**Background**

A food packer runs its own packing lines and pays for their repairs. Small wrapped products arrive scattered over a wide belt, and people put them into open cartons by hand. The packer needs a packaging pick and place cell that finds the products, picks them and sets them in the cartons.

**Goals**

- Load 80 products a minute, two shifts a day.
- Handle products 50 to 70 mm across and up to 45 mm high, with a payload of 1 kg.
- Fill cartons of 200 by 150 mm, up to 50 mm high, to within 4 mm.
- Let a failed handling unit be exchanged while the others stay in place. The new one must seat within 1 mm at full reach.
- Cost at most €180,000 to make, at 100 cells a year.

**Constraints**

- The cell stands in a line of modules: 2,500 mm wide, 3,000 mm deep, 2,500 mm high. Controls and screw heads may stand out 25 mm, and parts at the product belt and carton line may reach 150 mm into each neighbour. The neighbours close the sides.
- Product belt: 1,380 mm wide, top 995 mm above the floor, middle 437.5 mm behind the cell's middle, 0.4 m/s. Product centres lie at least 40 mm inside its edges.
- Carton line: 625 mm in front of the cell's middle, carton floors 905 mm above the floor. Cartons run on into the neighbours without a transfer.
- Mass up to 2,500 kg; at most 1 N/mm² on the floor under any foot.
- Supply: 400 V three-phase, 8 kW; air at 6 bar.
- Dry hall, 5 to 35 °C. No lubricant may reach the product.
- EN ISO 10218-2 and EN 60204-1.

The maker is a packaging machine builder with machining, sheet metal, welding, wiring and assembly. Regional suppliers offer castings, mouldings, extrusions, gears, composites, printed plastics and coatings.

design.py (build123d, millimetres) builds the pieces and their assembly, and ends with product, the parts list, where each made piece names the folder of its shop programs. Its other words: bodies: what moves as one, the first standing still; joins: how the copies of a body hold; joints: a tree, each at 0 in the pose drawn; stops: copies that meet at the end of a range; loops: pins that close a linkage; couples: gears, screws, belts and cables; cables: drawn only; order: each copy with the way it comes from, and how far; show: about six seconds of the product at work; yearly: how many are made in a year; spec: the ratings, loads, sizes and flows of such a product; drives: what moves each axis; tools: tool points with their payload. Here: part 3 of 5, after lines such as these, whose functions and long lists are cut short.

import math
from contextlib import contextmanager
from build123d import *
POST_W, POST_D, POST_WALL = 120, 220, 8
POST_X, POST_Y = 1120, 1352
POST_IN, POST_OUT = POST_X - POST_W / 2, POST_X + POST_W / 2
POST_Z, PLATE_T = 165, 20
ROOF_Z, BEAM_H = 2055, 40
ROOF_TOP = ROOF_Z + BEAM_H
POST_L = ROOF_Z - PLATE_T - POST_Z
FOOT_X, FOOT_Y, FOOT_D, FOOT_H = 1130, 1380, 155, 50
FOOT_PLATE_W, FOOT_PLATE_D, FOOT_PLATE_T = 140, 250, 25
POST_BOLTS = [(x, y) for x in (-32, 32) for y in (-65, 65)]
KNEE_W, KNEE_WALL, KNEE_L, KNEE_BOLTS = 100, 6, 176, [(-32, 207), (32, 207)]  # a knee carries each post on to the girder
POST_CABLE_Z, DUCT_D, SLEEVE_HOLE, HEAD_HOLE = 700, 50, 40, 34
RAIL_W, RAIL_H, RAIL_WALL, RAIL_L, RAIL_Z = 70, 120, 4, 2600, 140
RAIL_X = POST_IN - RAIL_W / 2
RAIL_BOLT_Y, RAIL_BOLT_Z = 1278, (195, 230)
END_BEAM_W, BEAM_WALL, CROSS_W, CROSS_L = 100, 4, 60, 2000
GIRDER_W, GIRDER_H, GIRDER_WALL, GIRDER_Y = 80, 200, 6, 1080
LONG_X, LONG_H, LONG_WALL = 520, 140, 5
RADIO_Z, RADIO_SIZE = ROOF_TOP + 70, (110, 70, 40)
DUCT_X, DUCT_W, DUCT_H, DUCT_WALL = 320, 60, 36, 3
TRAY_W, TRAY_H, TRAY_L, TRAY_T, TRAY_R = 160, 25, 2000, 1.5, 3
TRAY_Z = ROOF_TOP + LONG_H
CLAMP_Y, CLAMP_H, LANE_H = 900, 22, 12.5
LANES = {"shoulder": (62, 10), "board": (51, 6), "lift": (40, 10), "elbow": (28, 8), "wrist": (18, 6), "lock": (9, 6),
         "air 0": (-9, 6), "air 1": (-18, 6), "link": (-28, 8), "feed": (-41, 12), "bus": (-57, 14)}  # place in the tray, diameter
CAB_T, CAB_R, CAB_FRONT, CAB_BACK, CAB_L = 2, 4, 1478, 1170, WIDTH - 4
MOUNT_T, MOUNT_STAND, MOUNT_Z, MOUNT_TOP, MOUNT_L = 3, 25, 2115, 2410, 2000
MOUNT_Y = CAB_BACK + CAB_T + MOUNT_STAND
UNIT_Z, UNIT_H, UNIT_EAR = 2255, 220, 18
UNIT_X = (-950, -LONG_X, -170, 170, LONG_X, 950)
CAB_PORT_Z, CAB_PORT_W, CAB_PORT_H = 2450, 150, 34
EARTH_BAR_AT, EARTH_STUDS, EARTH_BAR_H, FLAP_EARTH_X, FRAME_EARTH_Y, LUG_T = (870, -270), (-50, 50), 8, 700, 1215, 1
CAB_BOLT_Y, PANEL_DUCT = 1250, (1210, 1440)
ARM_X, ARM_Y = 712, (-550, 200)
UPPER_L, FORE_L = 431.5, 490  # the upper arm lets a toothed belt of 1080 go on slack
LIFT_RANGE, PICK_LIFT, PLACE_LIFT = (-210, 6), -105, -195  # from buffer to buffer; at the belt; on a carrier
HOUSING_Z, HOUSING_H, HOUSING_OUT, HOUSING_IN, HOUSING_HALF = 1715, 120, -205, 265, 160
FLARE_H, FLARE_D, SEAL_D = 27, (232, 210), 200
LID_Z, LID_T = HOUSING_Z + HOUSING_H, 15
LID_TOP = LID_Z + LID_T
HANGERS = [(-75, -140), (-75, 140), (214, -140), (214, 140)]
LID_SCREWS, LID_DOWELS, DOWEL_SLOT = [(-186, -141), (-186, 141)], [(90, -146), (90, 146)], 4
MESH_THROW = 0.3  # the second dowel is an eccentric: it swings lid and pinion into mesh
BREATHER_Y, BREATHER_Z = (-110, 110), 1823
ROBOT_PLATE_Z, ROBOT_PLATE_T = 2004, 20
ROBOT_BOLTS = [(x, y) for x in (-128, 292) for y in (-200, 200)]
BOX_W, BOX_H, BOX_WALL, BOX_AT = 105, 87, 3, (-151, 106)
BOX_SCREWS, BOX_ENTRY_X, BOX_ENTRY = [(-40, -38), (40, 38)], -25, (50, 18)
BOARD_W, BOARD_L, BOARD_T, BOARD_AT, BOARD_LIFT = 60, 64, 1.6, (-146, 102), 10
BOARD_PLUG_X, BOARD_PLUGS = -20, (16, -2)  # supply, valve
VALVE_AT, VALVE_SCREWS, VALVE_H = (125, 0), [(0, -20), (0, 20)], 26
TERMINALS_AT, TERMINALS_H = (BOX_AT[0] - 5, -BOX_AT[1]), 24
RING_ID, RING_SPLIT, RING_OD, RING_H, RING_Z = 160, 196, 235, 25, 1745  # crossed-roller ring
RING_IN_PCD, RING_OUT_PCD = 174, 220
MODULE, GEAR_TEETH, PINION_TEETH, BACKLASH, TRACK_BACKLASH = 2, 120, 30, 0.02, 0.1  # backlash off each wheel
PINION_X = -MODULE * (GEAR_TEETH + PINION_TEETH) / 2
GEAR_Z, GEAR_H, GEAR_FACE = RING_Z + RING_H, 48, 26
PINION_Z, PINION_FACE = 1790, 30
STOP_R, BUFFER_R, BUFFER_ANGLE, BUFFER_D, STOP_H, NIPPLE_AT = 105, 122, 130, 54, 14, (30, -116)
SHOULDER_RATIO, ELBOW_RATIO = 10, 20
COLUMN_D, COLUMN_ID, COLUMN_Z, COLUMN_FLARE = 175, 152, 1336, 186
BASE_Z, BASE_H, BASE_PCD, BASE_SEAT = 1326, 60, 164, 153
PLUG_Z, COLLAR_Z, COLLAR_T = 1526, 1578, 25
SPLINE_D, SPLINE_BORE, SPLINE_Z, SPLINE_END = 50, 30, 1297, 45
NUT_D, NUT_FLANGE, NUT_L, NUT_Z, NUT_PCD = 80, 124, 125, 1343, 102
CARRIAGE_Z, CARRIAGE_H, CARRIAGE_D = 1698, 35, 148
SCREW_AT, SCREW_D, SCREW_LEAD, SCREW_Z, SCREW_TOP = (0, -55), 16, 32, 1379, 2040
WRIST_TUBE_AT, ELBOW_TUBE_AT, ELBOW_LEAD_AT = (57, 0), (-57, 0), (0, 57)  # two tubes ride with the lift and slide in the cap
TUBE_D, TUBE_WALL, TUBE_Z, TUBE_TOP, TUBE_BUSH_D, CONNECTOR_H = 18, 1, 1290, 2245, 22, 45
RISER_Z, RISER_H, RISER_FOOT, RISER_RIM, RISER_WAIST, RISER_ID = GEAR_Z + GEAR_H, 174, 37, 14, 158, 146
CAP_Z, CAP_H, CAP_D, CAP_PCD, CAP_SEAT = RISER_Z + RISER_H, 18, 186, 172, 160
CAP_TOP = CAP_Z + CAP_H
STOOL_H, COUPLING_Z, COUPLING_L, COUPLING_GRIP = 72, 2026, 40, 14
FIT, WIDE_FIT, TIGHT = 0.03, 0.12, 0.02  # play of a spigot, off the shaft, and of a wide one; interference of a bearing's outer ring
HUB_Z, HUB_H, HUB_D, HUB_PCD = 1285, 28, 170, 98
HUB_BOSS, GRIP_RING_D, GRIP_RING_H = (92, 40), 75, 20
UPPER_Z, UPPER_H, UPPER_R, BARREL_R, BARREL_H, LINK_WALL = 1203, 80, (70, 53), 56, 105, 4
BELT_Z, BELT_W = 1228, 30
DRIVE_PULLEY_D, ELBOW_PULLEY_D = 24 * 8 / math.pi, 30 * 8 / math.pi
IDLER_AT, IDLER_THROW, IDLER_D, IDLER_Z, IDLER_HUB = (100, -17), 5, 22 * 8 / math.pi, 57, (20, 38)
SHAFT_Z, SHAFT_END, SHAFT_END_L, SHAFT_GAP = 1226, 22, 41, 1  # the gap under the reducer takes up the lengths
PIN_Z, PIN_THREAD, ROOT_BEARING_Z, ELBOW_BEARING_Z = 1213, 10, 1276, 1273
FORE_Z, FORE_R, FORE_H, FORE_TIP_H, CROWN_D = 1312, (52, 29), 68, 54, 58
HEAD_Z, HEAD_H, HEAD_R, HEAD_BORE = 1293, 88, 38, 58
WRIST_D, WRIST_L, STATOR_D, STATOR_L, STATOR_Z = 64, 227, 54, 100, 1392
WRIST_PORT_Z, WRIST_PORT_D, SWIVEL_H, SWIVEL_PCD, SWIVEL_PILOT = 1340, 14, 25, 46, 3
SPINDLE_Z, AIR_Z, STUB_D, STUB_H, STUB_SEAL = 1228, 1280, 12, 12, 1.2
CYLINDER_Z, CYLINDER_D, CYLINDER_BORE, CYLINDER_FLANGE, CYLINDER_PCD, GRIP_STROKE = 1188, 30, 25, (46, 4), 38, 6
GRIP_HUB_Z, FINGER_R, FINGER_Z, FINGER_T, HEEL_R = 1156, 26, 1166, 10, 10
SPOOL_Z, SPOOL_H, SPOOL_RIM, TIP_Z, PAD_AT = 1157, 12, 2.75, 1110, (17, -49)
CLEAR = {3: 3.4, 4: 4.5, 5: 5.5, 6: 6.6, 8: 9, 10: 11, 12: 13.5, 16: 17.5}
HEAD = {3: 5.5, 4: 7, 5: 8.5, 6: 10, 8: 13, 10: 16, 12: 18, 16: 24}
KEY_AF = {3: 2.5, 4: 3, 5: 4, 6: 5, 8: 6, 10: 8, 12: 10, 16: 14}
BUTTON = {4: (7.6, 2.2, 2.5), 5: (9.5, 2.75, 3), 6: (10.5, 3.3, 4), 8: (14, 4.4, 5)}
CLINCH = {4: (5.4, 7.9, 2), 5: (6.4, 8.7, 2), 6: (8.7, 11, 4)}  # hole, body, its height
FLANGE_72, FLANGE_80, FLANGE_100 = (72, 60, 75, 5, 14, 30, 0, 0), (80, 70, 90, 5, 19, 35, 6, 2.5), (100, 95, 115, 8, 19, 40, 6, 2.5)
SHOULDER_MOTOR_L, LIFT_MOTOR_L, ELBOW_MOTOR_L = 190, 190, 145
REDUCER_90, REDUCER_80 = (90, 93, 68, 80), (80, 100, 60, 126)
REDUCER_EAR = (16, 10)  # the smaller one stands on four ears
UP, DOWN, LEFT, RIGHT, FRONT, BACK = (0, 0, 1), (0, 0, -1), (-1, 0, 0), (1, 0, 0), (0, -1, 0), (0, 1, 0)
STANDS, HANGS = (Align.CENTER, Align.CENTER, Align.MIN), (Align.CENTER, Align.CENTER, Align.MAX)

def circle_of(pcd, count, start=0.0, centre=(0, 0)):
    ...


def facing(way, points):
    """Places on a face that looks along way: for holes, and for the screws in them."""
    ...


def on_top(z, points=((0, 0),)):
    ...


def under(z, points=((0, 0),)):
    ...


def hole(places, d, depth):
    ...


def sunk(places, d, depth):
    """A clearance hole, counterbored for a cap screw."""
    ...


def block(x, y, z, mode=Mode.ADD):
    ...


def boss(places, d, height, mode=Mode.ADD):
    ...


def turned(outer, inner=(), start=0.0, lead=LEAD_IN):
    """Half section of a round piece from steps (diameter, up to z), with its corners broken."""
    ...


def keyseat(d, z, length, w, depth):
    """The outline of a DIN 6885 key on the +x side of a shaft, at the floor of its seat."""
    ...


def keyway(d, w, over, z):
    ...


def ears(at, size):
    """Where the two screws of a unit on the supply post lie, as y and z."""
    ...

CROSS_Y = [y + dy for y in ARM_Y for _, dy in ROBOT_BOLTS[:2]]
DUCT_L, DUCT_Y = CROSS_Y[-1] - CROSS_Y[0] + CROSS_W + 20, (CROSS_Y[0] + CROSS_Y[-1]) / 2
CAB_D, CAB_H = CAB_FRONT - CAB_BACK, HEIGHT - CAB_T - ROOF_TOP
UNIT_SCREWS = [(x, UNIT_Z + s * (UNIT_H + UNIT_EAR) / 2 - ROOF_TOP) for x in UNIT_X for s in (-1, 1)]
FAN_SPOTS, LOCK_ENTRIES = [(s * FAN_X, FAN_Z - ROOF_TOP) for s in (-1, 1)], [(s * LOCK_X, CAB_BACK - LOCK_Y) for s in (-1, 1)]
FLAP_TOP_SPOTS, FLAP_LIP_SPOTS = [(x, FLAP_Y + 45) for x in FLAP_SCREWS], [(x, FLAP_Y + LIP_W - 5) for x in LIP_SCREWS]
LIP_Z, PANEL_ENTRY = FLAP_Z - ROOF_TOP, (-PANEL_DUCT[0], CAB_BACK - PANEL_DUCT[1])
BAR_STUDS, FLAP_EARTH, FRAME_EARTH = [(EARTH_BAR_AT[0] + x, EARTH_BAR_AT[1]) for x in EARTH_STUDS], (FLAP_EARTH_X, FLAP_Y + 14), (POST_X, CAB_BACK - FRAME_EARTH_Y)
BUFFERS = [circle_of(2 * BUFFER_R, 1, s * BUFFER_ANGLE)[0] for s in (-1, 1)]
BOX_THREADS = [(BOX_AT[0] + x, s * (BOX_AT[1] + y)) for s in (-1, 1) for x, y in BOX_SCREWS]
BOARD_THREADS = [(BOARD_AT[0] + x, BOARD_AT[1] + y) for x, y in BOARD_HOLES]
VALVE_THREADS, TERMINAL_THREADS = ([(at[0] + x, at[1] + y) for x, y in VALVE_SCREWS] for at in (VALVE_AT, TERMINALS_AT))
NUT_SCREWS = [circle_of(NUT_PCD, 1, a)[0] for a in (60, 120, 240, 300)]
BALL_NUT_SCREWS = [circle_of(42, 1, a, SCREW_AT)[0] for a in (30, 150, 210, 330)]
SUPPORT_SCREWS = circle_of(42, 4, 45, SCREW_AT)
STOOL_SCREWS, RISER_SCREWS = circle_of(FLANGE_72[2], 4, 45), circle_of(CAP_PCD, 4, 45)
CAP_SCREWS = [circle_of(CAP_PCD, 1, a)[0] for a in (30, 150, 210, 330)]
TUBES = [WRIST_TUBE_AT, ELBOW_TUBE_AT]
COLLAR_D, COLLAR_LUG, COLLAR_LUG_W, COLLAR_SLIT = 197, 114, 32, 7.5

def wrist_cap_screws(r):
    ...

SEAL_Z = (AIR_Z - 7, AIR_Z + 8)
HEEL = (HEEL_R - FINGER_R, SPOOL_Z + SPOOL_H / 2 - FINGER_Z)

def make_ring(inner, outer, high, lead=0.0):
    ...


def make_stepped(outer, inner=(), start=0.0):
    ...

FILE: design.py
def make_servo_stator(flange, length):
    """The flange on z = 0, the shaft toward -z, the socket toward -x."""
    frame, pilot, pcd, screw, shaft = flange[:5]
    with BuildPart() as case:
        Box(frame, frame, length, align=STANDS)
        chamfer(case.edges().filter_by(Axis.Z), 4)
        boss(on_top(10, circle_of(pcd + 6, 4, 45)), HEAD[screw] + 9, length, Mode.SUBTRACT)
        hole(on_top(10, circle_of(pcd, 4, 45)), CLEAR[screw], 10)
        boss(under(0), pilot - FIT, 3)
        boss(on_top(12), 0.6 * frame, length - 40, Mode.SUBTRACT)
        hole(under(-3), shaft + 1.1, 15)
        block((-frame / 2 - 24, -frame / 2), (-12, 12), (length - 55, length - 30))  # hybrid socket with its keyed plug
    return case.part


def make_servo_rotor(flange, length):
    frame, shaft, reach, key, over = flange[0], *flange[4:]
    with BuildPart() as rotor:
        revolve(turned([(shaft, -3), (shaft + 1, 12.1), (0.6 * frame - 1, length - 28.1)], start=-reach, lead=0))
        if key:
            block((0, shaft / 2 + over), (-key / 2, key / 2), (2 - reach, -8))
    return rotor.part


def make_reducer_case(size, flange):
    """The output face on z = 0, the motor on top."""
    body, length, pilot, pcd = size
    with BuildPart() as case:
        with Locations((0, 0, length)):
            Box(flange[0], flange[0], 35, align=HANGS)
        chamfer(case.edges().filter_by(Axis.Z), 4)
        revolve(turned([(pilot - FIT, 0), (body - 1, length - 35)], start=-3, lead=0))
        if pcd > body:
            with BuildSketch():
                for turn in (45, -45):
                    SlotCenterToCenter(pcd, REDUCER_EAR[0], rotation=turn)
            extrude(amount=REDUCER_EAR[1])
        hole(on_top(length), 50, length + 3)
        hole(on_top(length), flange[1], 4)
        hole(under(0, circle_of(pcd, 4, 45)), CLEAR[6] if pcd > body else 6, 15)
        hole(on_top(length, circle_of(flange[2], 4, 45)), flange[3], 15)
    return case.part


def make_reducer_input(size, flange):
    length, (shaft, reach, key, over) = size[1], flange[4:]
    with BuildPart() as sun:
        revolve(turned([(49.9, length - 5)], [(0, length - reach - 1), (shaft, length - 5)], start=44, lead=0))
        keyway(shaft, key, over, (length - reach, length))
    return sun.part


def make_shoulder_reducer_output():
    end = PINION_Z + 1 - LID_TOP
    with BuildPart() as carrier:
        revolve(turned([(22, end + PINION_FACE - 1), (30, -3), (49.9, 43.9)], start=end, lead=0))
        block((0, 13.5), (-3, 3), (end + 2, end + PINION_FACE - 3))
        hole(under(end), 8, 20)
    return carrier.part


def make_elbow_reducer_output():
    with BuildPart() as carrier:
        revolve(turned([(49.9, 43.9)], [(SHAFT_END, 40), (0, 43.9)], start=-3, lead=0))
        keyway(SHAFT_END, 6, 2.5, (-3, 40))
    return carrier.part


SPLINE_L = CARRIAGE_Z + 8 - SPLINE_Z


def make_spline_shaft():
    with BuildPart() as shaft:
        revolve(turned([(SPLINE_END, HUB_Z + HUB_BOSS[1] - SPLINE_Z), (SPLINE_D, SPLINE_L)], [(SPLINE_BORE, SPLINE_L)]))
        with PolarLocations(SPLINE_D / 2, 4, 45), Locations((0, 0, 38)):
            Box(5, 6, SPLINE_L - 48, align=STANDS, mode=Mode.SUBTRACT)  # ball tracks
        hole(on_top(SPLINE_L, circle_of(40, 4)), 6, 16)
    return shaft.part


def make_spline_nut():
    with BuildPart() as nut:
        revolve(turned([(NUT_FLANGE, 20), (NUT_D - FIT, NUT_L)], [(SPLINE_D + 0.06, NUT_L)], lead=0))
        Box(88, NUT_FLANGE, NUT_L, align=STANDS, mode=Mode.INTERSECT)
        with PolarLocations(SPLINE_D / 2, 4, 45), Locations((0, 0, 10)):
            Box(4.9, 5.94, NUT_L - 20, align=STANDS)  # ball rows
        sunk(under(0, NUT_SCREWS), 8, 20)
    return nut.part


def make_ball_screw():
    return make_stepped([(8, 7), (11, 10), (SCREW_D, CAP_TOP - 17 - SCREW_Z), (10, SCREW_TOP - SCREW_Z)])


def make_lift_coupling():
    waist = COUPLING_L - COUPLING_GRIP
    return make_stepped([(40, COUPLING_GRIP), (34, waist), (40, COUPLING_L)], [(10, COUPLING_GRIP), (28, waist), (FLANGE_72[4], COUPLING_L)])


def make_locking_assembly():
    with BuildPart() as ring:
        add(make_ring(SPLINE_END, GRIP_RING_D, GRIP_RING_H))
        boss(under(0, circle_of((SPLINE_END + GRIP_RING_D) / 2, 12)), HEAD[8], 8)  # its own screws
    return ring.part


def make_mesh_eccentric():
    """Its lower half stands in the housing; the throw lies along the lid's slot at mid-setting."""
    with BuildPart() as pin:
        boss(under(0), 8 - FIT, 14)
        boss(on_top(0, [(0, MESH_THROW)]), 8 - FIT, LID_T)
        with BuildSketch(Plane.XY.offset(LID_T)):
            RegularPolygon(2, 6, major_radius=False)
        extrude(amount=-5, mode=Mode.SUBTRACT)
    return pin.part


def make_ball_nut():
    with BuildPart() as nut:
        revolve(turned([(53, 0), (32 - FIT, 32)], [(SCREW_D + 0.1, 32)], start=-10, lead=0))
        Box(60, 34, 70, mode=Mode.INTERSECT)
        hole(on_top(0, [(x - SCREW_AT[0], y - SCREW_AT[1]) for x, y in BALL_NUT_SCREWS]), CLEAR[4], 10)
    return nut.part


def make_screw_support():
    with BuildPart() as unit:
        revolve(turned([(34 - FIT, 0), (52, 10)], [(18, 10)], start=-17, lead=0))
        Box(42, 42, 40, mode=Mode.INTERSECT)
        sunk(on_top(10, circle_of(42, 4, 45)), 4, 10)
    return unit.part


def make_pulley(steps, bore, key):
    """A toothed pulley drawn at its pitch diameter; key: width and height over the shaft."""
    high = steps[-1][1]
    with BuildPart() as pulley:
        revolve(turned(steps, [(bore, high)], lead=0))
        keyway(bore, *key, (0, high))
    return pulley.part


def belt_plan(wheels, more):
    """What a belt encloses round wheels (x, y, diameter), which are listed anticlockwise."""
    spans = [math.atan2(v - y, u - x) - math.acos((d - e) / 2 / math.hypot(u - x, v - y)) for (x, y, d), (u, v, e) in zip(wheels, wheels[1:] + wheels[:1])]
    with BuildSketch() as plan:
        with BuildLine():
            arcs = [CenterArc((x, y), d / 2 + more, math.degrees(come), math.degrees(go - come) % 360) for (x, y, d), come, go in zip(wheels, spans[-1:] + spans, spans)]
            for arc, following in zip(arcs, arcs[1:] + arcs[:1]):
                Line(arc @ 1, following @ 0)
        make_face()
    return plan.sketch


def make_belt(wheels, width, thick):
    with BuildPart() as belt:
        extrude(belt_plan(wheels, thick), width, dir=UP)
        extrude(belt_plan(wheels, 0), width, dir=UP, mode=Mode.SUBTRACT)
    return belt.part


ELBOW_WHEELS = [(0, 0, DRIVE_PULLEY_D), (IDLER_AT[0] - IDLER_THROW, IDLER_AT[1], IDLER_D), (UPPER_L, 0, ELBOW_PULLEY_D)]


def make_tension_pulley():
    """Round its screw, on which the hub is turned to set the belt."""
    with BuildPart() as pulley:
        boss(on_top(1, [(-IDLER_THROW, 0)]), IDLER_D, BELT_W + 2)
        boss(on_top(0), *IDLER_HUB)
        with GridLocations(IDLER_HUB[0], 0, 2, 1), Locations((0, 0, IDLER_HUB[1])):
            Box(3, IDLER_HUB[0], 4.5, align=HANGS, mode=Mode.SUBTRACT)  # spanner flats
        hole(on_top(IDLER_HUB[1]), 8.4, IDLER_HUB[1])
    return pulley.part


def make_key(w, h, length):
    """DIN 6885 A, along z; the floor of its seat on x = 0."""
    with BuildPart() as key:
        extrude(keyseat(0, 0, length, w, 0), h)
    return key.part


def make_circlip():
    with BuildPart() as clip:
        revolve(turned([(75, 2.5)], [(64, 2.5)], lead=0))
        block((0, 40), (-8, 8), (0, 2.5), Mode.SUBTRACT)
    return clip.part


def make_lock_nut():
    with BuildPart() as nut:
        revolve(turned([(45, 9)], [(30, 9)], lead=0))
        with PolarLocations(22.5, 4):
            Box(4, 5, 18, mode=Mode.SUBTRACT)
    return nut.part


def make_o_ring(bore, cord):
    with BuildPart() as ring:
        Torus((bore + cord) / 2, cord / 2)
    return ring.part


def make_air_cylinder():
    high = SPINDLE_Z - CYLINDER_Z
    with BuildPart() as case:
        revolve(turned([(16, 0), CYLINDER_FLANGE, (CYLINDER_D, high), (STUB_D - FIT, high + STUB_H)], [(8.1, 5), (CYLINDER_BORE, high - 12), (0, high + STUB_H)], start=-10, lead=0))
        hole(on_top(CYLINDER_FLANGE[1], circle_of(CYLINDER_PCD, 4)), CLEAR[3], CYLINDER_FLANGE[1])
        hole(on_top(high + STUB_H), 4, 8)  # the port; air draws the rod in
        block((5.5, 7), (-6, 6), (high + 3, high + 11), Mode.SUBTRACT)
    return case.part


def make_valve():
    with BuildPart() as valve:
        Box(30, 56, VALVE_H, align=STANDS)
        chamfer(valve.edges().filter_by(Axis.Y).group_by(Axis.Z)[-1], 6)
        boss(on_top(VALVE_H, [(0, -6), (0, 6)]), 10, 14)  # push-in ports
        hole(on_top(VALVE_H, VALVE_SCREWS), CLEAR[4], VALVE_H)
    return valve.part


def make_terminal_block():
    with BuildPart() as terminals:
        Box(40, 52, 6, align=STANDS)
        Box(40, 28, TERMINALS_H, align=STANDS)
        hole(on_top(6, VALVE_SCREWS), CLEAR[4], 6)
    return terminals.part


def make_standoff():
    with BuildPart() as standoff:
        with BuildSketch():
            RegularPolygon(2.75, 6, major_radius=False)
        extrude(amount=BOARD_LIFT)
        boss(under(0), 3, 6)
        hole(on_top(BOARD_LIFT), 3, 7)
    return standoff.part


def make_thin_nut(d, across, high):
    with BuildPart() as nut:
        with BuildSketch():
            RegularPolygon(across / 2, 6, major_radius=False)
            Circle(d / 2, mode=Mode.SUBTRACT)
        extrude(amount=high)
    return nut.part


def make_insert_nut():
    with BuildPart() as nut:
        add(make_thin_nut(8, 13, 6.8))
        revolve(turned([(12.2, 9.2)], [(8, 9.2)], start=6.8, lead=0))
    return nut.part


def make_weld_nut():
    with BuildPart() as nut:
        Box(17, 17, 8, align=STANDS)
        hole(on_top(8), 10, 8)
    return nut.part


def make_clinch_nut(d):
    shank, body, high = CLINCH[d]
    return make_stepped([(shank, 0), (body, high)], [(d, high)], -0.9)


def make_dowel(d, length):
    with BuildPart() as pin:
        revolve(turned([(d, length)], lead=d / 10))
    return pin.part


def make_screw(d, length, button=False):
    across, high, key = BUTTON[d] if button else (HEAD[d], d, KEY_AF[d])
    crown = [(across / 2, 0.15 * high), (0.45 * across, 0.4 * high), (0.21 * across + 0.3, high)] if button else [(across / 2, 0.9 * high), (0.45 * across, high)]
    with BuildPart() as screw:
        with BuildSketch(Plane.XZ):
            Polygon((0, -length), (d / 2 - 0.4, -length), (d / 2, 0.4 - length), (d / 2, 0), (across / 2, 0), *crown, (0, high), align=None)
        revolve()
        with BuildSketch(Plane.XY.offset(high)):
            RegularPolygon(key / 2, 6, major_radius=False)
        extrude(amount=-0.55 * high, mode=Mode.SUBTRACT)
    return screw.part


def make_hexagon_screw(d, length, across, high):
    with BuildPart() as screw:
        with BuildSketch():
            RegularPolygon(across / 2, 6, major_radius=False)
        extrude(amount=high)
        boss(under(0), d, length)
    return screw.part


def make_set_screw(d, length):
    with BuildPart() as screw:
        revolve(turned([(d, 0)], start=-length))
        with BuildSketch():
            RegularPolygon(d / 4, 6, major_radius=False)
        extrude(amount=-0.75 * d, mode=Mode.SUBTRACT)
    return screw.part


# ---- Where each copy stands, what it moves with, and when it goes in
places, bodies, benches = {}, {"frame": []}, [[]]
joins, joints, couples, loops, stops, drives, tools, cables, flows, screw_sizes = [], [], [], [], [], [], [], [], [], {}


def numbers(v):
    return [round(c, 4) + 0.0 for c in v]


def point(frame, *p):
    return numbers((frame * Pos(*p)).position)


def heading(frame, way=UP):
    return numbers((frame * Pos(*way)).position - frame.position)


def copy_of(piece, place, body):
    places.setdefault(piece, []).append(place)
    bodies.setdefault(body, []).append(name := f"{piece}-{len(places[piece])}")
    return name


def put(piece, *spots, body="frame", way=UP, travel=60, on=None, how="press", **words):
    """One step of assembly; with on, the copies are joined to that one."""
    names = [copy_of(piece, place, body) for place in spots]
    benches[-1].append({"put": names, **(words or {"from": list(way), "travel": travel})})
    joins.extend([name, on, how] for name in names if on)
    return names[0] if len(names) == 1 else names


def put_unit(parts, way=UP, travel=60):
    """The parts (piece, place, body) of one bought unit go in together."""
    names = [copy_of(*part) for part in parts]
    benches[-1].append({"put": names, "from": list(way), "travel": travel})
    return names


def put_bearing(name, place, fixed, turning, way=UP, travel=40):
    return put_unit([(f"Bearing {name} outer ring", place, fixed), (f"Bearing {name} inner ring", place, turning)], way, travel)


def screw(d, length, frame, spots, body="frame", button=False, clear=2, aside=None, locked=True):
    """clear: how far over its seat the tip starts; aside: for each screw's x and y, where it comes from to get there."""
    piece = f"{'Button screw' if button else 'Cap screw'} M{d}x{length}{', thread lock' * locked}"
    screw_sizes[piece] = f"{'ISO7380' if button else 'ISO4762'} M{d}x{length}"
    way = heading(frame * spots[0])
    if not aside:
        return put(piece, *[frame * spot for spot in spots], body=body, way=way, travel=length + clear)
    for spot in spots:
        put(piece, frame * spot, body=body, path=[numbers(Vector(way) * (length + clear)), heading(frame, aside(spot.position.X, spot.position.Y))])


@contextmanager
def bench(name, way=UP, travel=60):
    """What is put meanwhile is built aside, and goes in as one."""
    benches.append([])
    yield
    steps = benches.pop()
    benches[-1] += [{"group": name, "steps": steps}, {"put": ["@" + name], "from": list(way), "travel": travel}]


def joint(name, kind, on, frame, axis=UP, **words):
    joints.append({"name": name, "type": kind, "on": on, "moves": words.pop("moves", name), "at": numbers(frame.position), "axis": heading(frame, axis), **words})


def cable(d, finish, *through):
    """Points (body, frame, place, direction)."""
    cables.append({"d": d, "finish": finish, "through": [[body, point(frame, *p), heading(frame, way)] for body, frame, p, way in through]})


def fixed(frame, *way_points):
    return [("frame", frame, p, way) for p, way in way_points]


def backwards(way_points):
    return [(body, frame, p, tuple(-c for c in way)) for body, frame, p, way in way_points[::-1]]


WORLD, HALF_TURN = Location(), Rot(0, 0, 180)
ENDS = (WORLD, HALF_TURN)  # front and rear
CORNERS = [(end, s) for end in ENDS for s in (-1, 1)]
POWER, SIGNAL, EARTH, HOSE = "#d9701e rubber", "#3a3a3a rubber", "#9bc53d rubber", "#4a78c8 plastic"


def lay_frame():
    posts = []
    for k, (end, s) in enumerate(CORNERS, 1):
        foot = end * Pos(s * FOOT_X, -FOOT_Y)
        with bench(f"post {k}"):
            piece = "Post left" if s < 0 else "Supply post" if end is HALF_TURN else "Post right"
            posts.append(put(piece, end * Pos(s * POST_X, -POST_Y, POST_Z)))
            nuts = facing((s, 0, 0), [(s * (POST_IN + POST_WALL), -RAIL_BOLT_Y, z) for z in RAIL_BOLT_Z])
            put("Weld nut", *[end * p for p in nuts], on=posts[-1], how="weld", path=[heading(end, (s * 5, 0, 0)), [0, 0, -100]])
            put("Foot plate", foot * Pos(0, 0, POST_Z - FOOT_PLATE_T), way=DOWN, on=posts[-1], how="weld")  # MAG fillet welds throughout the frame
            plate = put("Head plate", end * Pos(s * POST_X, -POST_Y, POST_Z + POST_L), on=posts[-1], how="weld")
            inset = KNEE_L / 2 * math.cos(math.radians(45))
            middle = Plane((s * POST_X, POST_D / 2 - POST_Y + inset, POST_Z + POST_L - inset), x_dir=(0, 1, 1), z_dir=LEFT)
            knee = put("Knee", end * middle.location, way=heading(end, (0, 1, -1)), on=posts[-1], how="weld")
            joins.append([knee, plate, "weld"])
            put("Post grommet", end * facing(BACK, [(s * POST_X, POST_D / 2 - POST_Y, POST_CABLE_Z)])[0], way=heading(end, BACK), travel=12, on=posts[-1], how="snap")
            with bench(f"foot {k}", DOWN):
                put("Levelling foot", foot)
                put("Foot lock nut", foot * Pos(0, 0, POST_Z - FOOT_PLATE_T - 12), travel=70)
    for end in ENDS:
        put("Side rail", end * Pos(RAIL_X, 0, RAIL_Z), way=heading(end, LEFT))
        screw(10, 25, end, facing(LEFT, [(POST_IN - RAIL_WALL, y, z) for y in (-RAIL_BOLT_Y, RAIL_BOLT_Y) for z in RAIL_BOLT_Z]))
    with bench("roof frame"):
        sides = [put("Side beam", Pos(-POST_X, 0, ROOF_Z))]
        across = put("End beam", *[end * Pos(0, END_BEAM_W / 2 - POST_Y - POST_D / 2, ROOF_Z) for end in ENDS], way=RIGHT)
        sides.append(put("Side beam", Pos(POST_X, 0, ROOF_Z), way=RIGHT))
        girders = put("Girder", *[end * Pos(0, -GIRDER_Y, ROOF_TOP) for end in ENDS])
        beams = put("Ceiling beam", *[Pos(s * LONG_X, 0, ROOF_TOP) * Rot(0, 0, 90) for s in (-1, 1)], travel=GIRDER_H + 10)
        grid = put("Cross beam", *[Pos(0, y, ROOF_Z) * ENDS[k % 2] for k, y in enumerate(CROSS_Y)], way=DOWN)
        joins.extend([a, b, "weld"] for these, those in ((sides, across + girders), (beams, girders + grid)) for a in these for b in those)
    screw(16, 60, WORLD, on_top(ROOF_TOP, [(s * POST_X + x, k * (POST_Y - y)) for s in (-1, 1) for k in (-1, 1) for x, y in POST_BOLTS + KNEE_BOLTS]))
    for s, beam in zip((-1, 1), sides):
        put("Post cable bush", *on_top(ROOF_TOP, [(s * POST_X, -POST_Y), (s * POST_X, POST_Y)]), travel=70, on=beam)
    put("Radio station", facing(BACK, [(0, GIRDER_W / 2 - GIRDER_Y, RADIO_Z)])[0], way=BACK, travel=20)
    screw(5, 10, WORLD, facing(BACK, [(x, GIRDER_W / 2 - GIRDER_Y + 3, z) for x, z in ears((0, RADIO_Z), RADIO_SIZE)]), clear=RADIO_SIZE[2])
    put("Ceiling rail", *[Pos(s * DUCT_X, DUCT_Y, ROOF_Z - DUCT_H) for s in (-1, 1)], way=DOWN)
    screw(6, 12, WORLD, under(ROOF_Z - DUCT_WALL, [(s * DUCT_X, y) for s in (-1, 1) for y in CROSS_Y]))
    put("Cable tray", *[Pos(s * LONG_X, 0, TRAY_Z) for s in (-1, 1)])
    put("Cable clamp", *[end * Pos(LONG_X, y, TRAY_Z + TRAY_T) for end in ENDS for y in (-CLAMP_Y, CLAMP_Y)])
    screw(5, 30, WORLD, on_top(TRAY_Z + TRAY_T + CLAMP_H, [(s * LONG_X, y) for s in (-1, 1) for y in (-CLAMP_Y, CLAMP_Y)]))
    return posts, grid


CABINET_UNITS = (("Track feed unit", "Servo amplifier", "Motion controller", "Safety controller", "Servo amplifier", "Air distributor"),
                 ("Power supply", "Servo amplifier", "Supply module", "Belt drive", "Servo amplifier", "Mains unit"))
CABINETS = [end * Pos(0, -CAB_BACK, ROOF_TOP) for end in ENDS]
TERMINAL_Y, TERMINAL_Z = MOUNT_Y + 85, UNIT_Z + UNIT_H / 2 + 4
LANE_Z = TRAY_Z + TRAY_T + LANE_H


def into_cabinet(end, x, goal):
    """A cable's way through the port at x, and along the cabinet to the terminals at goal."""
    s = math.copysign(1, goal - x)
    return fixed(end, ((x, 15 - CAB_BACK, CAB_PORT_Z), FRONT), ((x, -MOUNT_Y - 15, CAB_PORT_Z), FRONT), ((x + s * 75, -TERMINAL_Y - 5, CAB_PORT_Z), (s, 0, 0)),
                 ((goal - s * 80, -TERMINAL_Y, CAB_PORT_Z), (s, 0, 0)), ((goal, -TERMINAL_Y, TERMINAL_Z), DOWN))


def rear_to_front(side, lane, start, goal):
    """From start in the rear cabinet along a tray to goal in the front one."""
    x = side * (LONG_X + LANES[lane][0])
    tray = fixed(WORLD, *[((x, s * (CLAMP_Y + 30), LANE_Z), FRONT) for s in (1, -1)])
    return backwards(into_cabinet(HALF_TURN, -x, start)) + tray + into_cabinet(WORLD, x, goal)

def lay_cabinets():
    for k, (box, units) in enumerate(zip(CABINETS, CABINET_UNITS), 1):
        with bench(f"cabinet {k}"):
            body = put("Cabinet body", box)
            put("Clinch nut M4", *[box * p for p in under(CAB_H - CAB_T, FLAP_TOP_SPOTS)], way=DOWN, travel=5, on=body)
            put("Flap standoff", *[box * p for p in under(CAB_T, FLAP_LIP_SPOTS)], travel=30, on=body)
            put("Earth stud", *[box * p for p in on_top(0, BAR_STUDS)], way=DOWN, travel=20, on=body)
            with bench(f"mounting plate {k}", heading(box, FRONT), CAB_D):
                plate = put("Mounting plate", box * Pos(0, -CAB_T), on=body, how="weld")
                nuts = facing(BACK, [(x, MOUNT_T - MOUNT_STAND - CAB_T, z) for x, z in UNIT_SCREWS])
                put("Clinch nut M5", *[box * p for p in nuts], way=heading(box, BACK), travel=5, on=plate)
            for s in (-1, 1):
                put("Cabinet end", box * Pos(s * (CAB_L + CAB_T) / 2, 0), way=heading(box, (s, 0, 0)), on=body, how="weld")
            for (x, z), piece in zip(FAN_SPOTS, ("Filter fan", "Outlet filter")):
                put(piece, box * facing(BACK, [(x, 0, z)])[0], way=heading(box, BACK), travel=95, on=body, how="snap")
            put("Slot grommet", *[box * p for p in facing(BACK, [(s * LONG_X, 0, CAB_PORT_Z - ROOF_TOP) for s in (-1, 1)])], way=heading(box, BACK), travel=10, on=body, how="snap")
            put("Round grommet", *[box * p for p in under(0, [PANEL_ENTRY, *LOCK_ENTRIES])], way=DOWN, travel=10, on=body, how="snap")
            put("Earth bar", box * Pos(*EARTH_BAR_AT, CAB_T), travel=20)
            put("Earth nut", *[box * p for p in on_top(CAB_T + EARTH_BAR_H, BAR_STUDS)], travel=10)
            for x, piece in zip(UNIT_X, units):
                put(piece, box * facing(FRONT, [(x, CAB_BACK - MOUNT_Y, UNIT_Z - ROOF_TOP)])[0], way=heading(box, FRONT), travel=CAB_D)
            screw(5, 10, box, facing(FRONT, [(x, CAB_BACK - MOUNT_Y - 3, z) for x, z in UNIT_SCREWS]), clear=CAB_D, locked=False)
        screw(10, 16, box, on_top(CAB_T, [(s * POST_X, CAB_BACK - CAB_BOLT_Y) for s in (-1, 1)]), clear=20, aside=lambda x, y: (0, -CAB_D, 0))
        put("Earth lug", box * Pos(*FRAME_EARTH), path=[[0, 0, 25], heading(box, (0, -CAB_D, 0))])
        screw(6, 10, box, on_top(LUG_T, [FRAME_EARTH]), clear=22, aside=lambda x, y: (0, -CAB_D, 0), locked=False)
        with bench(f"flap {k}", heading(box, FRONT), 70):
            flap = put("Cabinet flap", box)
            put("Earth stud", box * Pos(*FLAP_EARTH, LIP_Z), way=DOWN, travel=20, on=flap)
            put("Earth lug", box * Pos(*FLAP_EARTH, LIP_Z + CAB_T), travel=20)
            put("Earth nut", box * Pos(*FLAP_EARTH, LIP_Z + CAB_T + LUG_T), travel=20)
        for spots in (on_top(CAB_H + CAB_T, FLAP_TOP_SPOTS), under(LIP_Z, FLAP_LIP_SPOTS)):
            screw(4, 8, box, spots, button=True, locked=False)
        x, y, top = *EARTH_BAR_AT, CAB_T + EARTH_BAR_H
        feeder, terminals = (UNIT_X[-2] + 80, UNIT_X[-1] - 35)[k - 1], (CAB_BACK - TERMINAL_Y, TERMINAL_Z - ROOF_TOP)  # the earth core of the DC bus, and of the mains
        cable(5, EARTH, *fixed(box, ((feeder, *terminals), UP), ((feeder, -190, 310), FRONT), ((feeder, y, 220), DOWN), ((x, y, top + 40), DOWN), ((x, y, top), DOWN)))
        cable(4, EARTH, *fixed(box, ((x - 25, y, top), UP), ((x - 95, y - 25, 200), LEFT), ((FLAP_EARTH[0] + 9.5, FLAP_EARTH[1], 40), DOWN), ((FLAP_EARTH[0] + 9.5, FLAP_EARTH[1], LIP_Z + 13), DOWN)))
        cable(5, EARTH, *fixed(box, ((x + 25, y, top), UP), ((x + 110, y, 60), RIGHT), ((POST_X - 60, -130, 60), BACK), ((POST_X + 9.5, FRAME_EARTH[1], 11), DOWN)))


def lay_lift(n, turret, column, lift):
    """The inside of a column: ball spline, ball screw, carriage and elbow drive."""
    spindle, shaft, rotor = f"lift screw {n}", f"inner shaft {n}", f"elbow rotor {n}"
    screw_axis, elbow_drive = turret * Pos(*SCREW_AT), turret * Pos(0, 0, CARRIAGE_Z + CARRIAGE_H)
    base = put("Column base", turret * Pos(0, 0, BASE_Z), body=column)
    outer, inner = put_bearing("608", screw_axis * Pos(0, 0, SCREW_Z), column, spindle)
    spline_nut, spline = put_unit([("Spline nut", turret * Pos(0, 0, NUT_Z), column), ("Spline shaft", turret * Pos(0, 0, SPLINE_Z), lift)], DOWN, 400)
    screw(8, 30, turret, under(NUT_Z + 8.5, NUT_SCREWS), column)
    with bench(f"carriage {n}"):
        carriage = put("Lift carriage", turret * Pos(0, 0, CARRIAGE_Z), body=lift)
        buffer = put("Lower lift buffer", turret * Pos(0, 0, NUT_Z + NUT_L - LIFT_RANGE[0]), body=lift, way=DOWN, on=carriage, how="glue")
        nut, thread = put_unit([("Ball nut", screw_axis * Pos(0, 0, CARRIAGE_Z), lift), ("Ball screw", screw_axis * Pos(0, 0, SCREW_Z), spindle)], DOWN, 360)
        screw(4, 20, turret, under(CARRIAGE_Z - 10, BALL_NUT_SCREWS), lift)
    screw(6, 25, turret, on_top(CARRIAGE_Z + 21, circle_of(40, 4)), lift)
    _, sun, carrier = put_unit([("Elbow reducer case", elbow_drive, lift), ("Elbow reducer input", elbow_drive, rotor), ("Elbow reducer output", elbow_drive, shaft)], travel=320)
    screw(6, 25, elbow_drive, on_top(REDUCER_EAR[1], circle_of(REDUCER_80[3], 4, 45)), lift)
    motor = elbow_drive * Pos(0, 0, REDUCER_80[1])
    by = put_unit([("Elbow motor stator", motor * Rot(0, 0, -90), lift), ("Elbow motor rotor", motor, rotor)], travel=250)
    screw(5, 20, motor, on_top(10, circle_of(FLANGE_80[2], 4, 45)), lift)
    tubes = [put(piece, turret * Pos(*at, z), body=lift, travel=SCREW_TOP - z, on=carriage, how="glue")
             for piece, at, z in (("Wrist tube", WRIST_TUBE_AT, TUBE_Z), ("Elbow tube", ELBOW_TUBE_AT, CARRIAGE_Z))]
    joins.extend([[outer, base, "press"], [inner, thread, "press"], [by[1], sun, "press"]])  # a motor's shaft is keyed and clamped in its reducer's hub
    joint(spindle, "hinge", column, screw_axis * Pos(0, 0, CARRIAGE_Z))
    joint(shaft, "hinge", lift, turret * Pos(0, 0, ROOT_BEARING_Z))
    joint(rotor, "hinge", lift, motor)
    couples.append({"follows": spindle, "drive": f"lift {n}", "ratio": -360 / SCREW_LEAD, "between": [thread, nut], "unit": True})
    couples.append({"follows": rotor, "drive": shaft, "ratio": ELBOW_RATIO, "between": [sun, carrier], "unit": True})
    drives.append({"joint": f"elbow {n}", "by": by, "rated": 54, "peak": 75, "speed": 700, "brake": True})  # the belt limits the peak, and the controller plans each move by its weakest axis
    stops.append({"joint": f"lift {n}", "at": LIFT_RANGE[0], "between": [buffer, spline_nut]})
    return thread, tubes, (spline, spline_nut, carrier)


def lay_lift_drive(n, turret, column, lift, thread, tubes):
    """Riser and cap over the column; the motor, with its brake, turns the ball screw directly."""
    spindle, screw_axis = f"lift screw {n}", turret * Pos(*SCREW_AT)
    put("Column riser", turret * Pos(0, 0, RISER_Z), body=column, travel=TUBE_TOP - RISER_Z + 10)
    screw(5, 45, turret, on_top(RISER_Z + RISER_FOOT, RISER_SCREWS), column, clear=RISER_H - RISER_FOOT)
    with bench(f"column cap {n}", travel=TUBE_TOP - CAP_Z + 10):
        cap = put("Column cap", turret * Pos(0, 0, CAP_Z), body=column)
        put("Tube bush", *[turret * p for p in on_top(CAP_TOP, TUBES)], body=column, travel=20, on=cap)
    screw(5, 30, turret, on_top(CAP_TOP, CAP_SCREWS), column)
    top = screw_axis * Pos(0, 0, CAP_TOP)
    _, sleeve = put_unit([("Screw support housing", top, column), ("Screw support sleeve", top, spindle)], travel=70)
    screw(4, 12, turret, on_top(CAP_TOP + 5.5, SUPPORT_SCREWS), column)
    coupling = put("Lift coupling", screw_axis * Pos(0, 0, COUPLING_Z), body=spindle, travel=20, on=thread, how="clamp")
    put("Motor stool", top, body=column, travel=STOOL_H)
    motor = top * Pos(0, 0, STOOL_H) * Rot(0, 0, -90)
    by = put_unit([("Lift motor stator", motor, column), ("Lift motor rotor", motor, spindle)])
    screw(5, 90, motor, on_top(10, STOOL_SCREWS), column)
    for at, tube in zip(TUBES, tubes):
        put("Tube connector", turret * Pos(*at, TUBE_TOP), body=lift, travel=20, on=tube, how="glue")
    joins.extend([[coupling, by[1], "clamp"], [sleeve, thread, "press"]])  # the support's own lock nut draws it against the screw's shoulder
    drives.append({"joint": f"lift {n}", "by": by, "rated": 420, "peak": 1250, "speed": 2000, "brake": True})


def lay_head(n, head, turret, angle, column, lift):
    """Gear case, column, shoulder drive and lift drive."""
    pinion_body, rotor = f"pinion {n}", f"shoulder rotor {n}"
    case = put("Drive housing", head * Pos(0, 0, HOUSING_Z))
    put_unit([("Shoulder bearing outer ring", head * Pos(0, 0, RING_Z), "frame"), ("Shoulder bearing inner ring", turret * Pos(0, 0, RING_Z), column)], travel=100)
    screw(6, 30, head, on_top(GEAR_Z - 6.5, circle_of(RING_OUT_PCD, 8, 22.5)))
    tube = put("Column", turret * Pos(0, 0, COLUMN_Z), body=column, way=DOWN, travel=70)
    gear = put("Ring gear", turret * Pos(0, 0, GEAR_Z), body=column, travel=80)
    screw(6, 80, turret, on_top(RISER_Z - 6.5, circle_of(RING_IN_PCD, 8, 22.5)), column)
    put("Stop bolt, thread lock", turret * Pos(STOP_R, 0, RISER_Z), body=column, travel=40)
    put("Column seal", head * Pos(0, 0, HOUSING_Z - FLARE_H), way=DOWN, travel=380, on=case)
    if n == 1:
        put("Reference collar", turret * Pos(0, 0, COLLAR_Z), body=column, way=DOWN, travel=290, on=tube, how="clamp")
        screw(5, 30, turret, facing(LEFT, [(-COLLAR_LUG_W / 2, COLLAR_LUG - 7, COLLAR_Z + COLLAR_T / 2)]), column, locked=False)
    put("Grease plug", turret * facing(FRONT, [(0, -COLUMN_D / 2, PLUG_Z)])[0], body=column, way=heading(turret, FRONT), travel=15)
    put("Breather plug", *[head * p for p in facing(LEFT, [(HOUSING_OUT, y, BREATHER_Z) for y in BREATHER_Y])], way=heading(head, LEFT), travel=15)

    put("Lid dowel", head * Pos(*LID_DOWELS[0], LID_Z - 14), travel=20, on=case)
    put("Mesh eccentric", head * Pos(*LID_DOWELS[1], LID_Z), travel=20, on=case, how="glue")  # locked with retaining compound, once the mesh is set
    reducer = head * Pos(PINION_X, 0, LID_TOP)
    mesh = reducer * Rot(0, 0, 180 / PINION_TEETH - angle * GEAR_TEETH / PINION_TEETH)
    with bench(f"lid {n}", travel=100):
        put("Housing lid", head * Pos(0, 0, LID_Z))
        put("Stop buffer, thread lock", *[head * p for p in under(LID_Z, BUFFERS)], way=DOWN, travel=16)
        put("Grease nipple", head * Pos(*NIPPLE_AT, LID_TOP), travel=10)
        _, sun, carrier = put_unit([("Shoulder reducer case", reducer, "frame"), ("Shoulder reducer input", reducer, rotor), ("Shoulder reducer output", mesh, pinion_body)], travel=70)
        screw(6, 25, head, under(LID_Z, circle_of(REDUCER_90[3], 4, 45, (PINION_X, 0))))
        pinion = put("Pinion", mesh * Pos(0, 0, PINION_Z - LID_TOP), body=pinion_body, way=DOWN, travel=35)
        put("End washer", mesh * Pos(0, 0, PINION_Z - 3 - LID_TOP), body=pinion_body, way=DOWN, travel=10)
        screw(8, 20, mesh, under(PINION_Z - 3 - LID_TOP), pinion_body)
    screw(8, 30, head, on_top(LID_TOP, LID_SCREWS))
    with bench(f"lift unit {n}", DOWN, TUBE_TOP - BASE_Z + 20):
        thread, tubes, lift_parts = lay_lift(n, turret, column, lift)
    screw(5, 16, turret, under(BASE_Z + 5.5, circle_of(BASE_PCD, 8, 22.5)), column)
    lay_lift_drive(n, turret, column, lift, thread, tubes)
    put("Board standoff", *[head * p for p in on_top(LID_TOP, BOARD_THREADS)], travel=10)
    put("Head board", head * Pos(*BOARD_AT, LID_TOP + BOARD_LIFT))
    screw(3, 6, head, on_top(LID_TOP + BOARD_LIFT + BOARD_T, BOARD_THREADS), locked=False)
    put("Terminal block", head * Pos(*TERMINALS_AT, LID_TOP))
    screw(4, 16, head, on_top(LID_TOP + 6, TERMINAL_THREADS))
    boxes = [head * Pos(BOX_AT[0], s * BOX_AT[1], LID_TOP) for s in (1, -1)]
    put("Terminal box", *boxes, travel=110)
    lids = put("Terminal lid", boxes[0] * Pos(0, 0, BOX_H), boxes[1] * Pos(0, 0, BOX_H + BOX_WALL) * Rot(180, 0, 0), travel=20)
    for box, lid in zip(boxes, lids):
        put("Box grommet", box * Pos(BOX_ENTRY_X, 0, BOX_H + BOX_WALL) * Rot(0, 0, 90), travel=10, on=lid, how="snap")
    screw(5, 100, head, on_top(LID_TOP + BOX_H + BOX_WALL, BOX_THREADS))
    motor = reducer * Pos(0, 0, REDUCER_90[1])
    by = put_unit([("Shoulder motor stator", motor * Rot(0, 0, 90), "frame"), ("Shoulder motor rotor", motor, rotor)])
    screw(8, 20, motor, on_top(10, circle_of(FLANGE_100[2], 4, 45)))
    joins.append([by[1], sun, "press"])  # keyed and clamped in the reducer's hub
    joint(pinion_body, "hinge", "frame", reducer)
    joint(rotor, "hinge", "frame", motor)
    couples.append({"follows": pinion_body, "drive": f"shoulder {n}", "ratio": -GEAR_TEETH / PINION_TEETH, "between": [pinion, gear]})
    couples.append({"follows": rotor, "drive": pinion_body, "ratio": SHOULDER_RATIO, "between": [sun, carrier], "unit": True})
    drives.append({"joint": f"shoulder {n}", "by": by, "rated": 170, "peak": 350, "speed": 450, "brake": True})

    put("Gripper valve", head * Pos(*VALVE_AT, LID_TOP))
    screw(4, 35, head, on_top(LID_TOP + VALVE_H, VALVE_THREADS))
    put("Outer hanger post", *[head * p for p in on_top(LID_TOP, HANGERS[:2])], travel=40)
    put("Hanger post", *[head * p for p in on_top(LID_TOP, HANGERS[2:])], travel=40)
    put("Robot plate", head * Pos(0, 0, ROBOT_PLATE_Z), travel=300)
    screw(12, 40, head, on_top(ROBOT_PLATE_Z + ROBOT_PLATE_T, HANGERS))
    put("Plate spacer", *[head * p for p in on_top(ROBOT_PLATE_Z + ROBOT_PLATE_T, ROBOT_BOLTS)])
    return lift_parts


WRIST_PORT = facing(LEFT, [(1 - HEAD_BORE / 2, 0, WRIST_PORT_Z)])[0]


def lay_wrist(n, tip, tool, fore, wrist):
    """The direct-drive wrist, built as a cartridge."""
    housing = put("Wrist housing", tip * Pos(0, 0, HEAD_Z), body=fore)
    lower = put_bearing("6002", tip * Pos(0, 0, HEAD_Z + SWIVEL_PILOT), fore, wrist, DOWN)
    put("Swivel ring", tip * Pos(0, 0, HEAD_Z - SWIVEL_H), body=fore, way=DOWN)
    screw(4, 12, tip, under(HEAD_Z - 6, circle_of(SWIVEL_PCD, 3)), fore)
    with bench(f"spindle {n}", DOWN, 260):
        spindle = put("Wrist spindle", tool * Pos(0, 0, SPINDLE_Z), body=wrist)
        for piece, z in zip(("Lower swivel O-ring", "Upper swivel O-ring"), SEAL_Z):
            put(piece, tool * Pos(0, 0, z), body=wrist, travel=260)
    encoder = put_unit([("Wrist encoder head", tip * Pos(0, 0, HEAD_Z + 16), fore), ("Wrist encoder disc", tool * Pos(0, 0, HEAD_Z + 12), wrist)], travel=230)
    put("Wrist socket", tip * WRIST_PORT, body=fore, way=heading(tip, LEFT), travel=12, on=housing, how="glue")
    by = put_unit([("Wrist motor stator", tip * Pos(0, 0, STATOR_Z), fore), ("Wrist motor rotor", tool * Pos(0, 0, STATOR_Z + 5), wrist)], travel=140)
    with bench(f"wrist cap {n}", travel=25):
        cap = put("Wrist cap", tip * Pos(0, 0, HEAD_Z + WRIST_L), body=fore)
        upper = put_bearing("6001", tip * Pos(0, 0, HEAD_Z + WRIST_L - 14), fore, wrist, DOWN)
    for spot in wrist_cap_screws((STATOR_D - FIT) / 2 + 5):
        put("Set screw M4x5, thread lock", tip * Pos(0, 0, HEAD_Z) * spot, body=fore, way=heading(tip * spot), travel=8)
    joins.extend([[upper[0], cap, "press"], [upper[1], spindle, "press"]])
    for (outer, inner), how in ((lower, "press"), (encoder, "glue"), (by, "glue")):  # frameless parts are bonded with retaining compound
        joins.extend([[outer, housing, how], [inner, spindle, how]])
    drives.append({"joint": f"wrist {n}", "by": by, "rated": 2, "peak": 6, "speed": 1800})


def lay_gripper(n, tool, wrist):
    piston = f"piston {n}"
    joint(f"grip {n}", "slide", wrist, tool * Pos(0, 0, CYLINDER_Z), moves=piston, range=[0, GRIP_STROKE])
    put("Tool O-ring", tool * Pos(0, 0, SPINDLE_Z + STUB_H + STUB_SEAL / 2), body=wrist, way=DOWN, travel=20)
    with bench(f"gripper {n}", DOWN, 20):
        by = put_unit([("Gripper cylinder", tool * Pos(0, 0, CYLINDER_Z), wrist), ("Gripper piston", tool * Pos(0, 0, SPOOL_Z + SPOOL_H), piston)])
        with bench(f"gripper hub {n}", DOWN, 25):
            hub = put("Gripper hub", tool * Pos(0, 0, GRIP_HUB_Z), body=wrist)
            put("Threaded insert", *[tool * p for p in on_top(CYLINDER_Z, circle_of(CYLINDER_PCD, 4))], body=wrist, travel=10, on=hub)  # pressed in hot
        screw(3, 8, tool, on_top(CYLINDER_Z + CYLINDER_FLANGE[1], circle_of(CYLINDER_PCD, 4)), wrist)
        put("Gripper spool", tool * Pos(0, 0, SPOOL_Z), body=piston, way=DOWN, travel=20)
        screw(4, 20, tool, under(SPOOL_Z), piston)
        for k in range(4):
            pivot, finger = tool * Rot(0, 0, 90 * k) * Pos(FINGER_R, 0, FINGER_Z) * Rot(90, 0, 0), f"finger {n}{'abcd'[k]}"
            claw = put("Gripper finger", pivot, body=finger, way=heading(pivot, RIGHT), travel=30)
            put("Grip pad", pivot * facing(LEFT, [(*PAD_AT, 0)])[0], body=finger, way=heading(pivot, LEFT), travel=12, on=claw, how="snap")
            put("Finger pin", pivot * Pos(0, 0, -10), body=wrist, way=heading(pivot), travel=22, on=hub)
            joint(finger, "hinge", wrist, pivot)
            loops.append({"between": [piston, finger], "type": "slot", "at": point(pivot, *HEEL, 0), "axis": heading(pivot), "along": heading(pivot, RIGHT)})
    put("Set screw M5x10, thread lock", tool * facing(RIGHT, [(15.5, 0, SPINDLE_Z + 7)])[0], body=wrist, way=heading(tool, RIGHT), travel=14)
    drives.append({"joint": f"grip {n}", "by": by, "rated": 230, "peak": 230, "speed": 100})
    tools.append({"on": hub, "at": point(tool, 0, 0, GRIP_HUB_Z), "payload_kg": 1})


def lay_arm_cables(n, side, row, head, turret, elbow, tip):
    """From the amplifier along the tray to the head. What rides on the lift hangs in a free loop, and is fixed from the tube's connector on."""
    column, lift, fore = f"column {n}", f"lift {n}", f"forearm {n}"
    toward, plug_z, loop_y, loop_z = 1 - 2 * row, TUBE_TOP + CONNECTOR_H, 270, LANE_Z + 60
    def on(body, frame, *way_points):
        return [(body, frame, p, way) for p, way in way_points]
    def along_tray(lane, until, way):
        x, along = side * (LONG_X + lane), (0, way, 0)
        return fixed(WORLD, ((x, -way * (MOUNT_Y + 15), CAB_PORT_Z), along), ((x, -way * (CAB_BACK - 15), CAB_PORT_Z), along), ((x, -way * (CLAMP_Y + 30), LANE_Z), along), ((x, until, LANE_Z), along))
    def dropping(lane, at, way):
        x, y, _ = point(head, *at, 0)
        return along_tray(lane, y - way * 200, way) + fixed(WORLD, ((side * (LONG_X + lane + 50), y - way * 40, TRAY_Z + 130), (side, 0, 0)), ((x, y, TRAY_Z + 20), DOWN))
    def from_amplifier(name, finish, drop=None):
        lane, d = LANES[name]
        start, y = fixed(WORLD, ((side * (LONG_X + lane), -toward * TERMINAL_Y, TERMINAL_Z), UP)), ARM_Y[row] - toward * loop_y
        rising = along_tray(lane, y - toward * 60, toward) + fixed(WORLD, ((side * (LONG_X + lane), y, loop_z), UP))
        return [d, finish, *start, *(dropping(lane, drop, toward) if drop else rising)]
    def through_links(y, end_z):
        x, low = WRIST_TUBE_AT[0], UPPER_Z - 5
        return [*on(lift, turret, ((x, y, TUBE_TOP), DOWN), ((x, y, BELT_Z), DOWN), ((x + 30, y, low), RIGHT), ((UPPER_L - 22, y, low), RIGHT), ((UPPER_L, y, low + 22), UP)),
                *on(fore, elbow, ((0, y, FORE_Z + 6), UP), ((22, y, WRIST_PORT_Z), RIGHT), ((FORE_L - 90, y, end_z), RIGHT))]
    entry, in_box, y = BOX_AT[0] + BOX_ENTRY_X, LID_TOP + BOX_H - 10, BOX_AT[1]
    board_z, terminal_z, port_z = LID_TOP + BOARD_LIFT + BOARD_T + 10, LID_TOP + TERMINALS_H, LID_TOP + VALVE_H + 14
    cable(*from_amplifier("shoulder", POWER, (PINION_X, -62)), *fixed(head, ((PINION_X, -62, LID_TOP + REDUCER_90[1] + SHOULDER_MOTOR_L - 30), DOWN)))
    # The lift: a fixed cable to the terminals, and a twisting one from there to the socket beside the shoulder's axis
    cable(*from_amplifier("lift", POWER, (entry, -y - 8)), *fixed(head, ((entry, -y - 8, in_box), DOWN), ((TERMINALS_AT[0] - 12, -y - 8, terminal_z), DOWN)))
    cable(10, POWER, *fixed(head, ((TERMINALS_AT[0] - 12, 8 - y, terminal_z), UP), ((entry, 8 - y, in_box), UP), ((entry, 8 - y, plug_z), UP)),
          *on(column, turret, *[((0, SCREW_AT[1] + FLANGE_72[0] / 2 + 12, z), DOWN) for z in (plug_z, CAP_TOP + STOOL_H + LIFT_MOTOR_L - 30)]))
    # The elbow: down its tube, across under the carriage, and up to the motor's socket
    cable(*from_amplifier("elbow", POWER), *on(lift, turret, ((*ELBOW_TUBE_AT, plug_z), DOWN)))
    cable(8, POWER, *on(lift, turret, ((*ELBOW_TUBE_AT, TUBE_TOP), DOWN), ((*ELBOW_TUBE_AT, CARRIAGE_Z), DOWN), ((-40, 40, CARRIAGE_Z - 43), (1, 1, 0)), ((*ELBOW_LEAD_AT, CARRIAGE_Z), UP),
                        ((*ELBOW_LEAD_AT, CARRIAGE_Z + 60), UP), ((0, FLANGE_80[0] / 2 + 12, CARRIAGE_Z + CARRIAGE_H + REDUCER_80[1] + ELBOW_MOTOR_L - 55), UP)))
    # The wrist: its loop, the cable from the tube's connector to the wrist's plug, and the leads behind the socket
    cable(*from_amplifier("wrist", POWER), *on(lift, turret, ((WRIST_TUBE_AT[0], 3, plug_z), DOWN)))
    cable(6, POWER, *through_links(3, WRIST_PORT_Z), *on(fore, tip, ((-61, 0, WRIST_PORT_Z), RIGHT)))
    cable(3, POWER, *on(fore, tip, ((-20, 0, WRIST_PORT_Z), RIGHT), ((-10, 0, WRIST_PORT_Z + 10), UP), ((-19, 0, STATOR_Z), UP)))
    cable(2, SIGNAL, *on(fore, tip, ((-9, -14, HEAD_Z + 32), UP), ((-20, -3, WRIST_PORT_Z), (-1, 1, 0))))
    # The head board: its supply, and the valve
    supply, valve = [(BOARD_AT[0] + BOARD_PLUG_X, BOARD_AT[1] + at, board_z) for at in BOARD_PLUGS]
    cable(*from_amplifier("board", SIGNAL, (entry, y + 10)), *fixed(head, ((entry, y + 10, in_box), DOWN), (supply, DOWN)))
    cable(4, SIGNAL, *fixed(head, (valve, UP), ((entry, y - 8, in_box), UP), ((entry, y - 8, in_box + 20), UP), ((entry + 25, y - 4, in_box + 45), RIGHT), ((-70, y + 6, in_box + 40), RIGHT),
          ((60, y + 6, LID_TOP + 15), RIGHT), ((VALVE_AT[0], 28, LID_TOP + 13), FRONT)))
    # Air: from the distributor to the valve, in a loop to the wrist's tube, and on to the swivel
    (lane, d), tap, aside = LANES[f"air {row}"], UNIT_X[-1] - 52 + 8 * n, side * toward
    cable(d, HOSE, *fixed(WORLD, ((tap, -TERMINAL_Y, TERMINAL_Z), UP), ((tap - 70, -TERMINAL_Y + 45, 2470), LEFT), ((side * (LONG_X + lane) + 50, -TERMINAL_Y + 45, 2470), LEFT)),
          *dropping(lane, (VALVE_AT[0] - 35, -110), 1), *fixed(head, ((VALVE_AT[0], -6, ROOF_Z - 10), DOWN), ((VALVE_AT[0], -6, port_z), DOWN)))
    cable(4, HOSE, *fixed(head, ((VALVE_AT[0], 6, port_z), UP), ((VALVE_AT[0], 6, ROOF_Z), UP), ((105, aside * 150, ROOF_TOP + 55), (0, aside, 0)), ((105, aside * loop_y, loop_z), UP)),
          *on(lift, turret, ((WRIST_TUBE_AT[0], -3, plug_z), DOWN)))
    cable(4, HOSE, *through_links(-3, FORE_Z + 13), *on(fore, tip, ((-65, -3, FORE_Z + 13), RIGHT), ((-50, -3, FORE_Z - 2), DOWN), ((-50, -3, AIR_Z + 17), DOWN), ((-33, 0, AIR_Z), RIGHT)))
    flows.append({"of": "air", "bar": 6, "in": point(tip, -30, 0, AIR_Z), "out": point(tip, 0, 0, SPINDLE_Z + STUB_H - 4), "bore": 2})
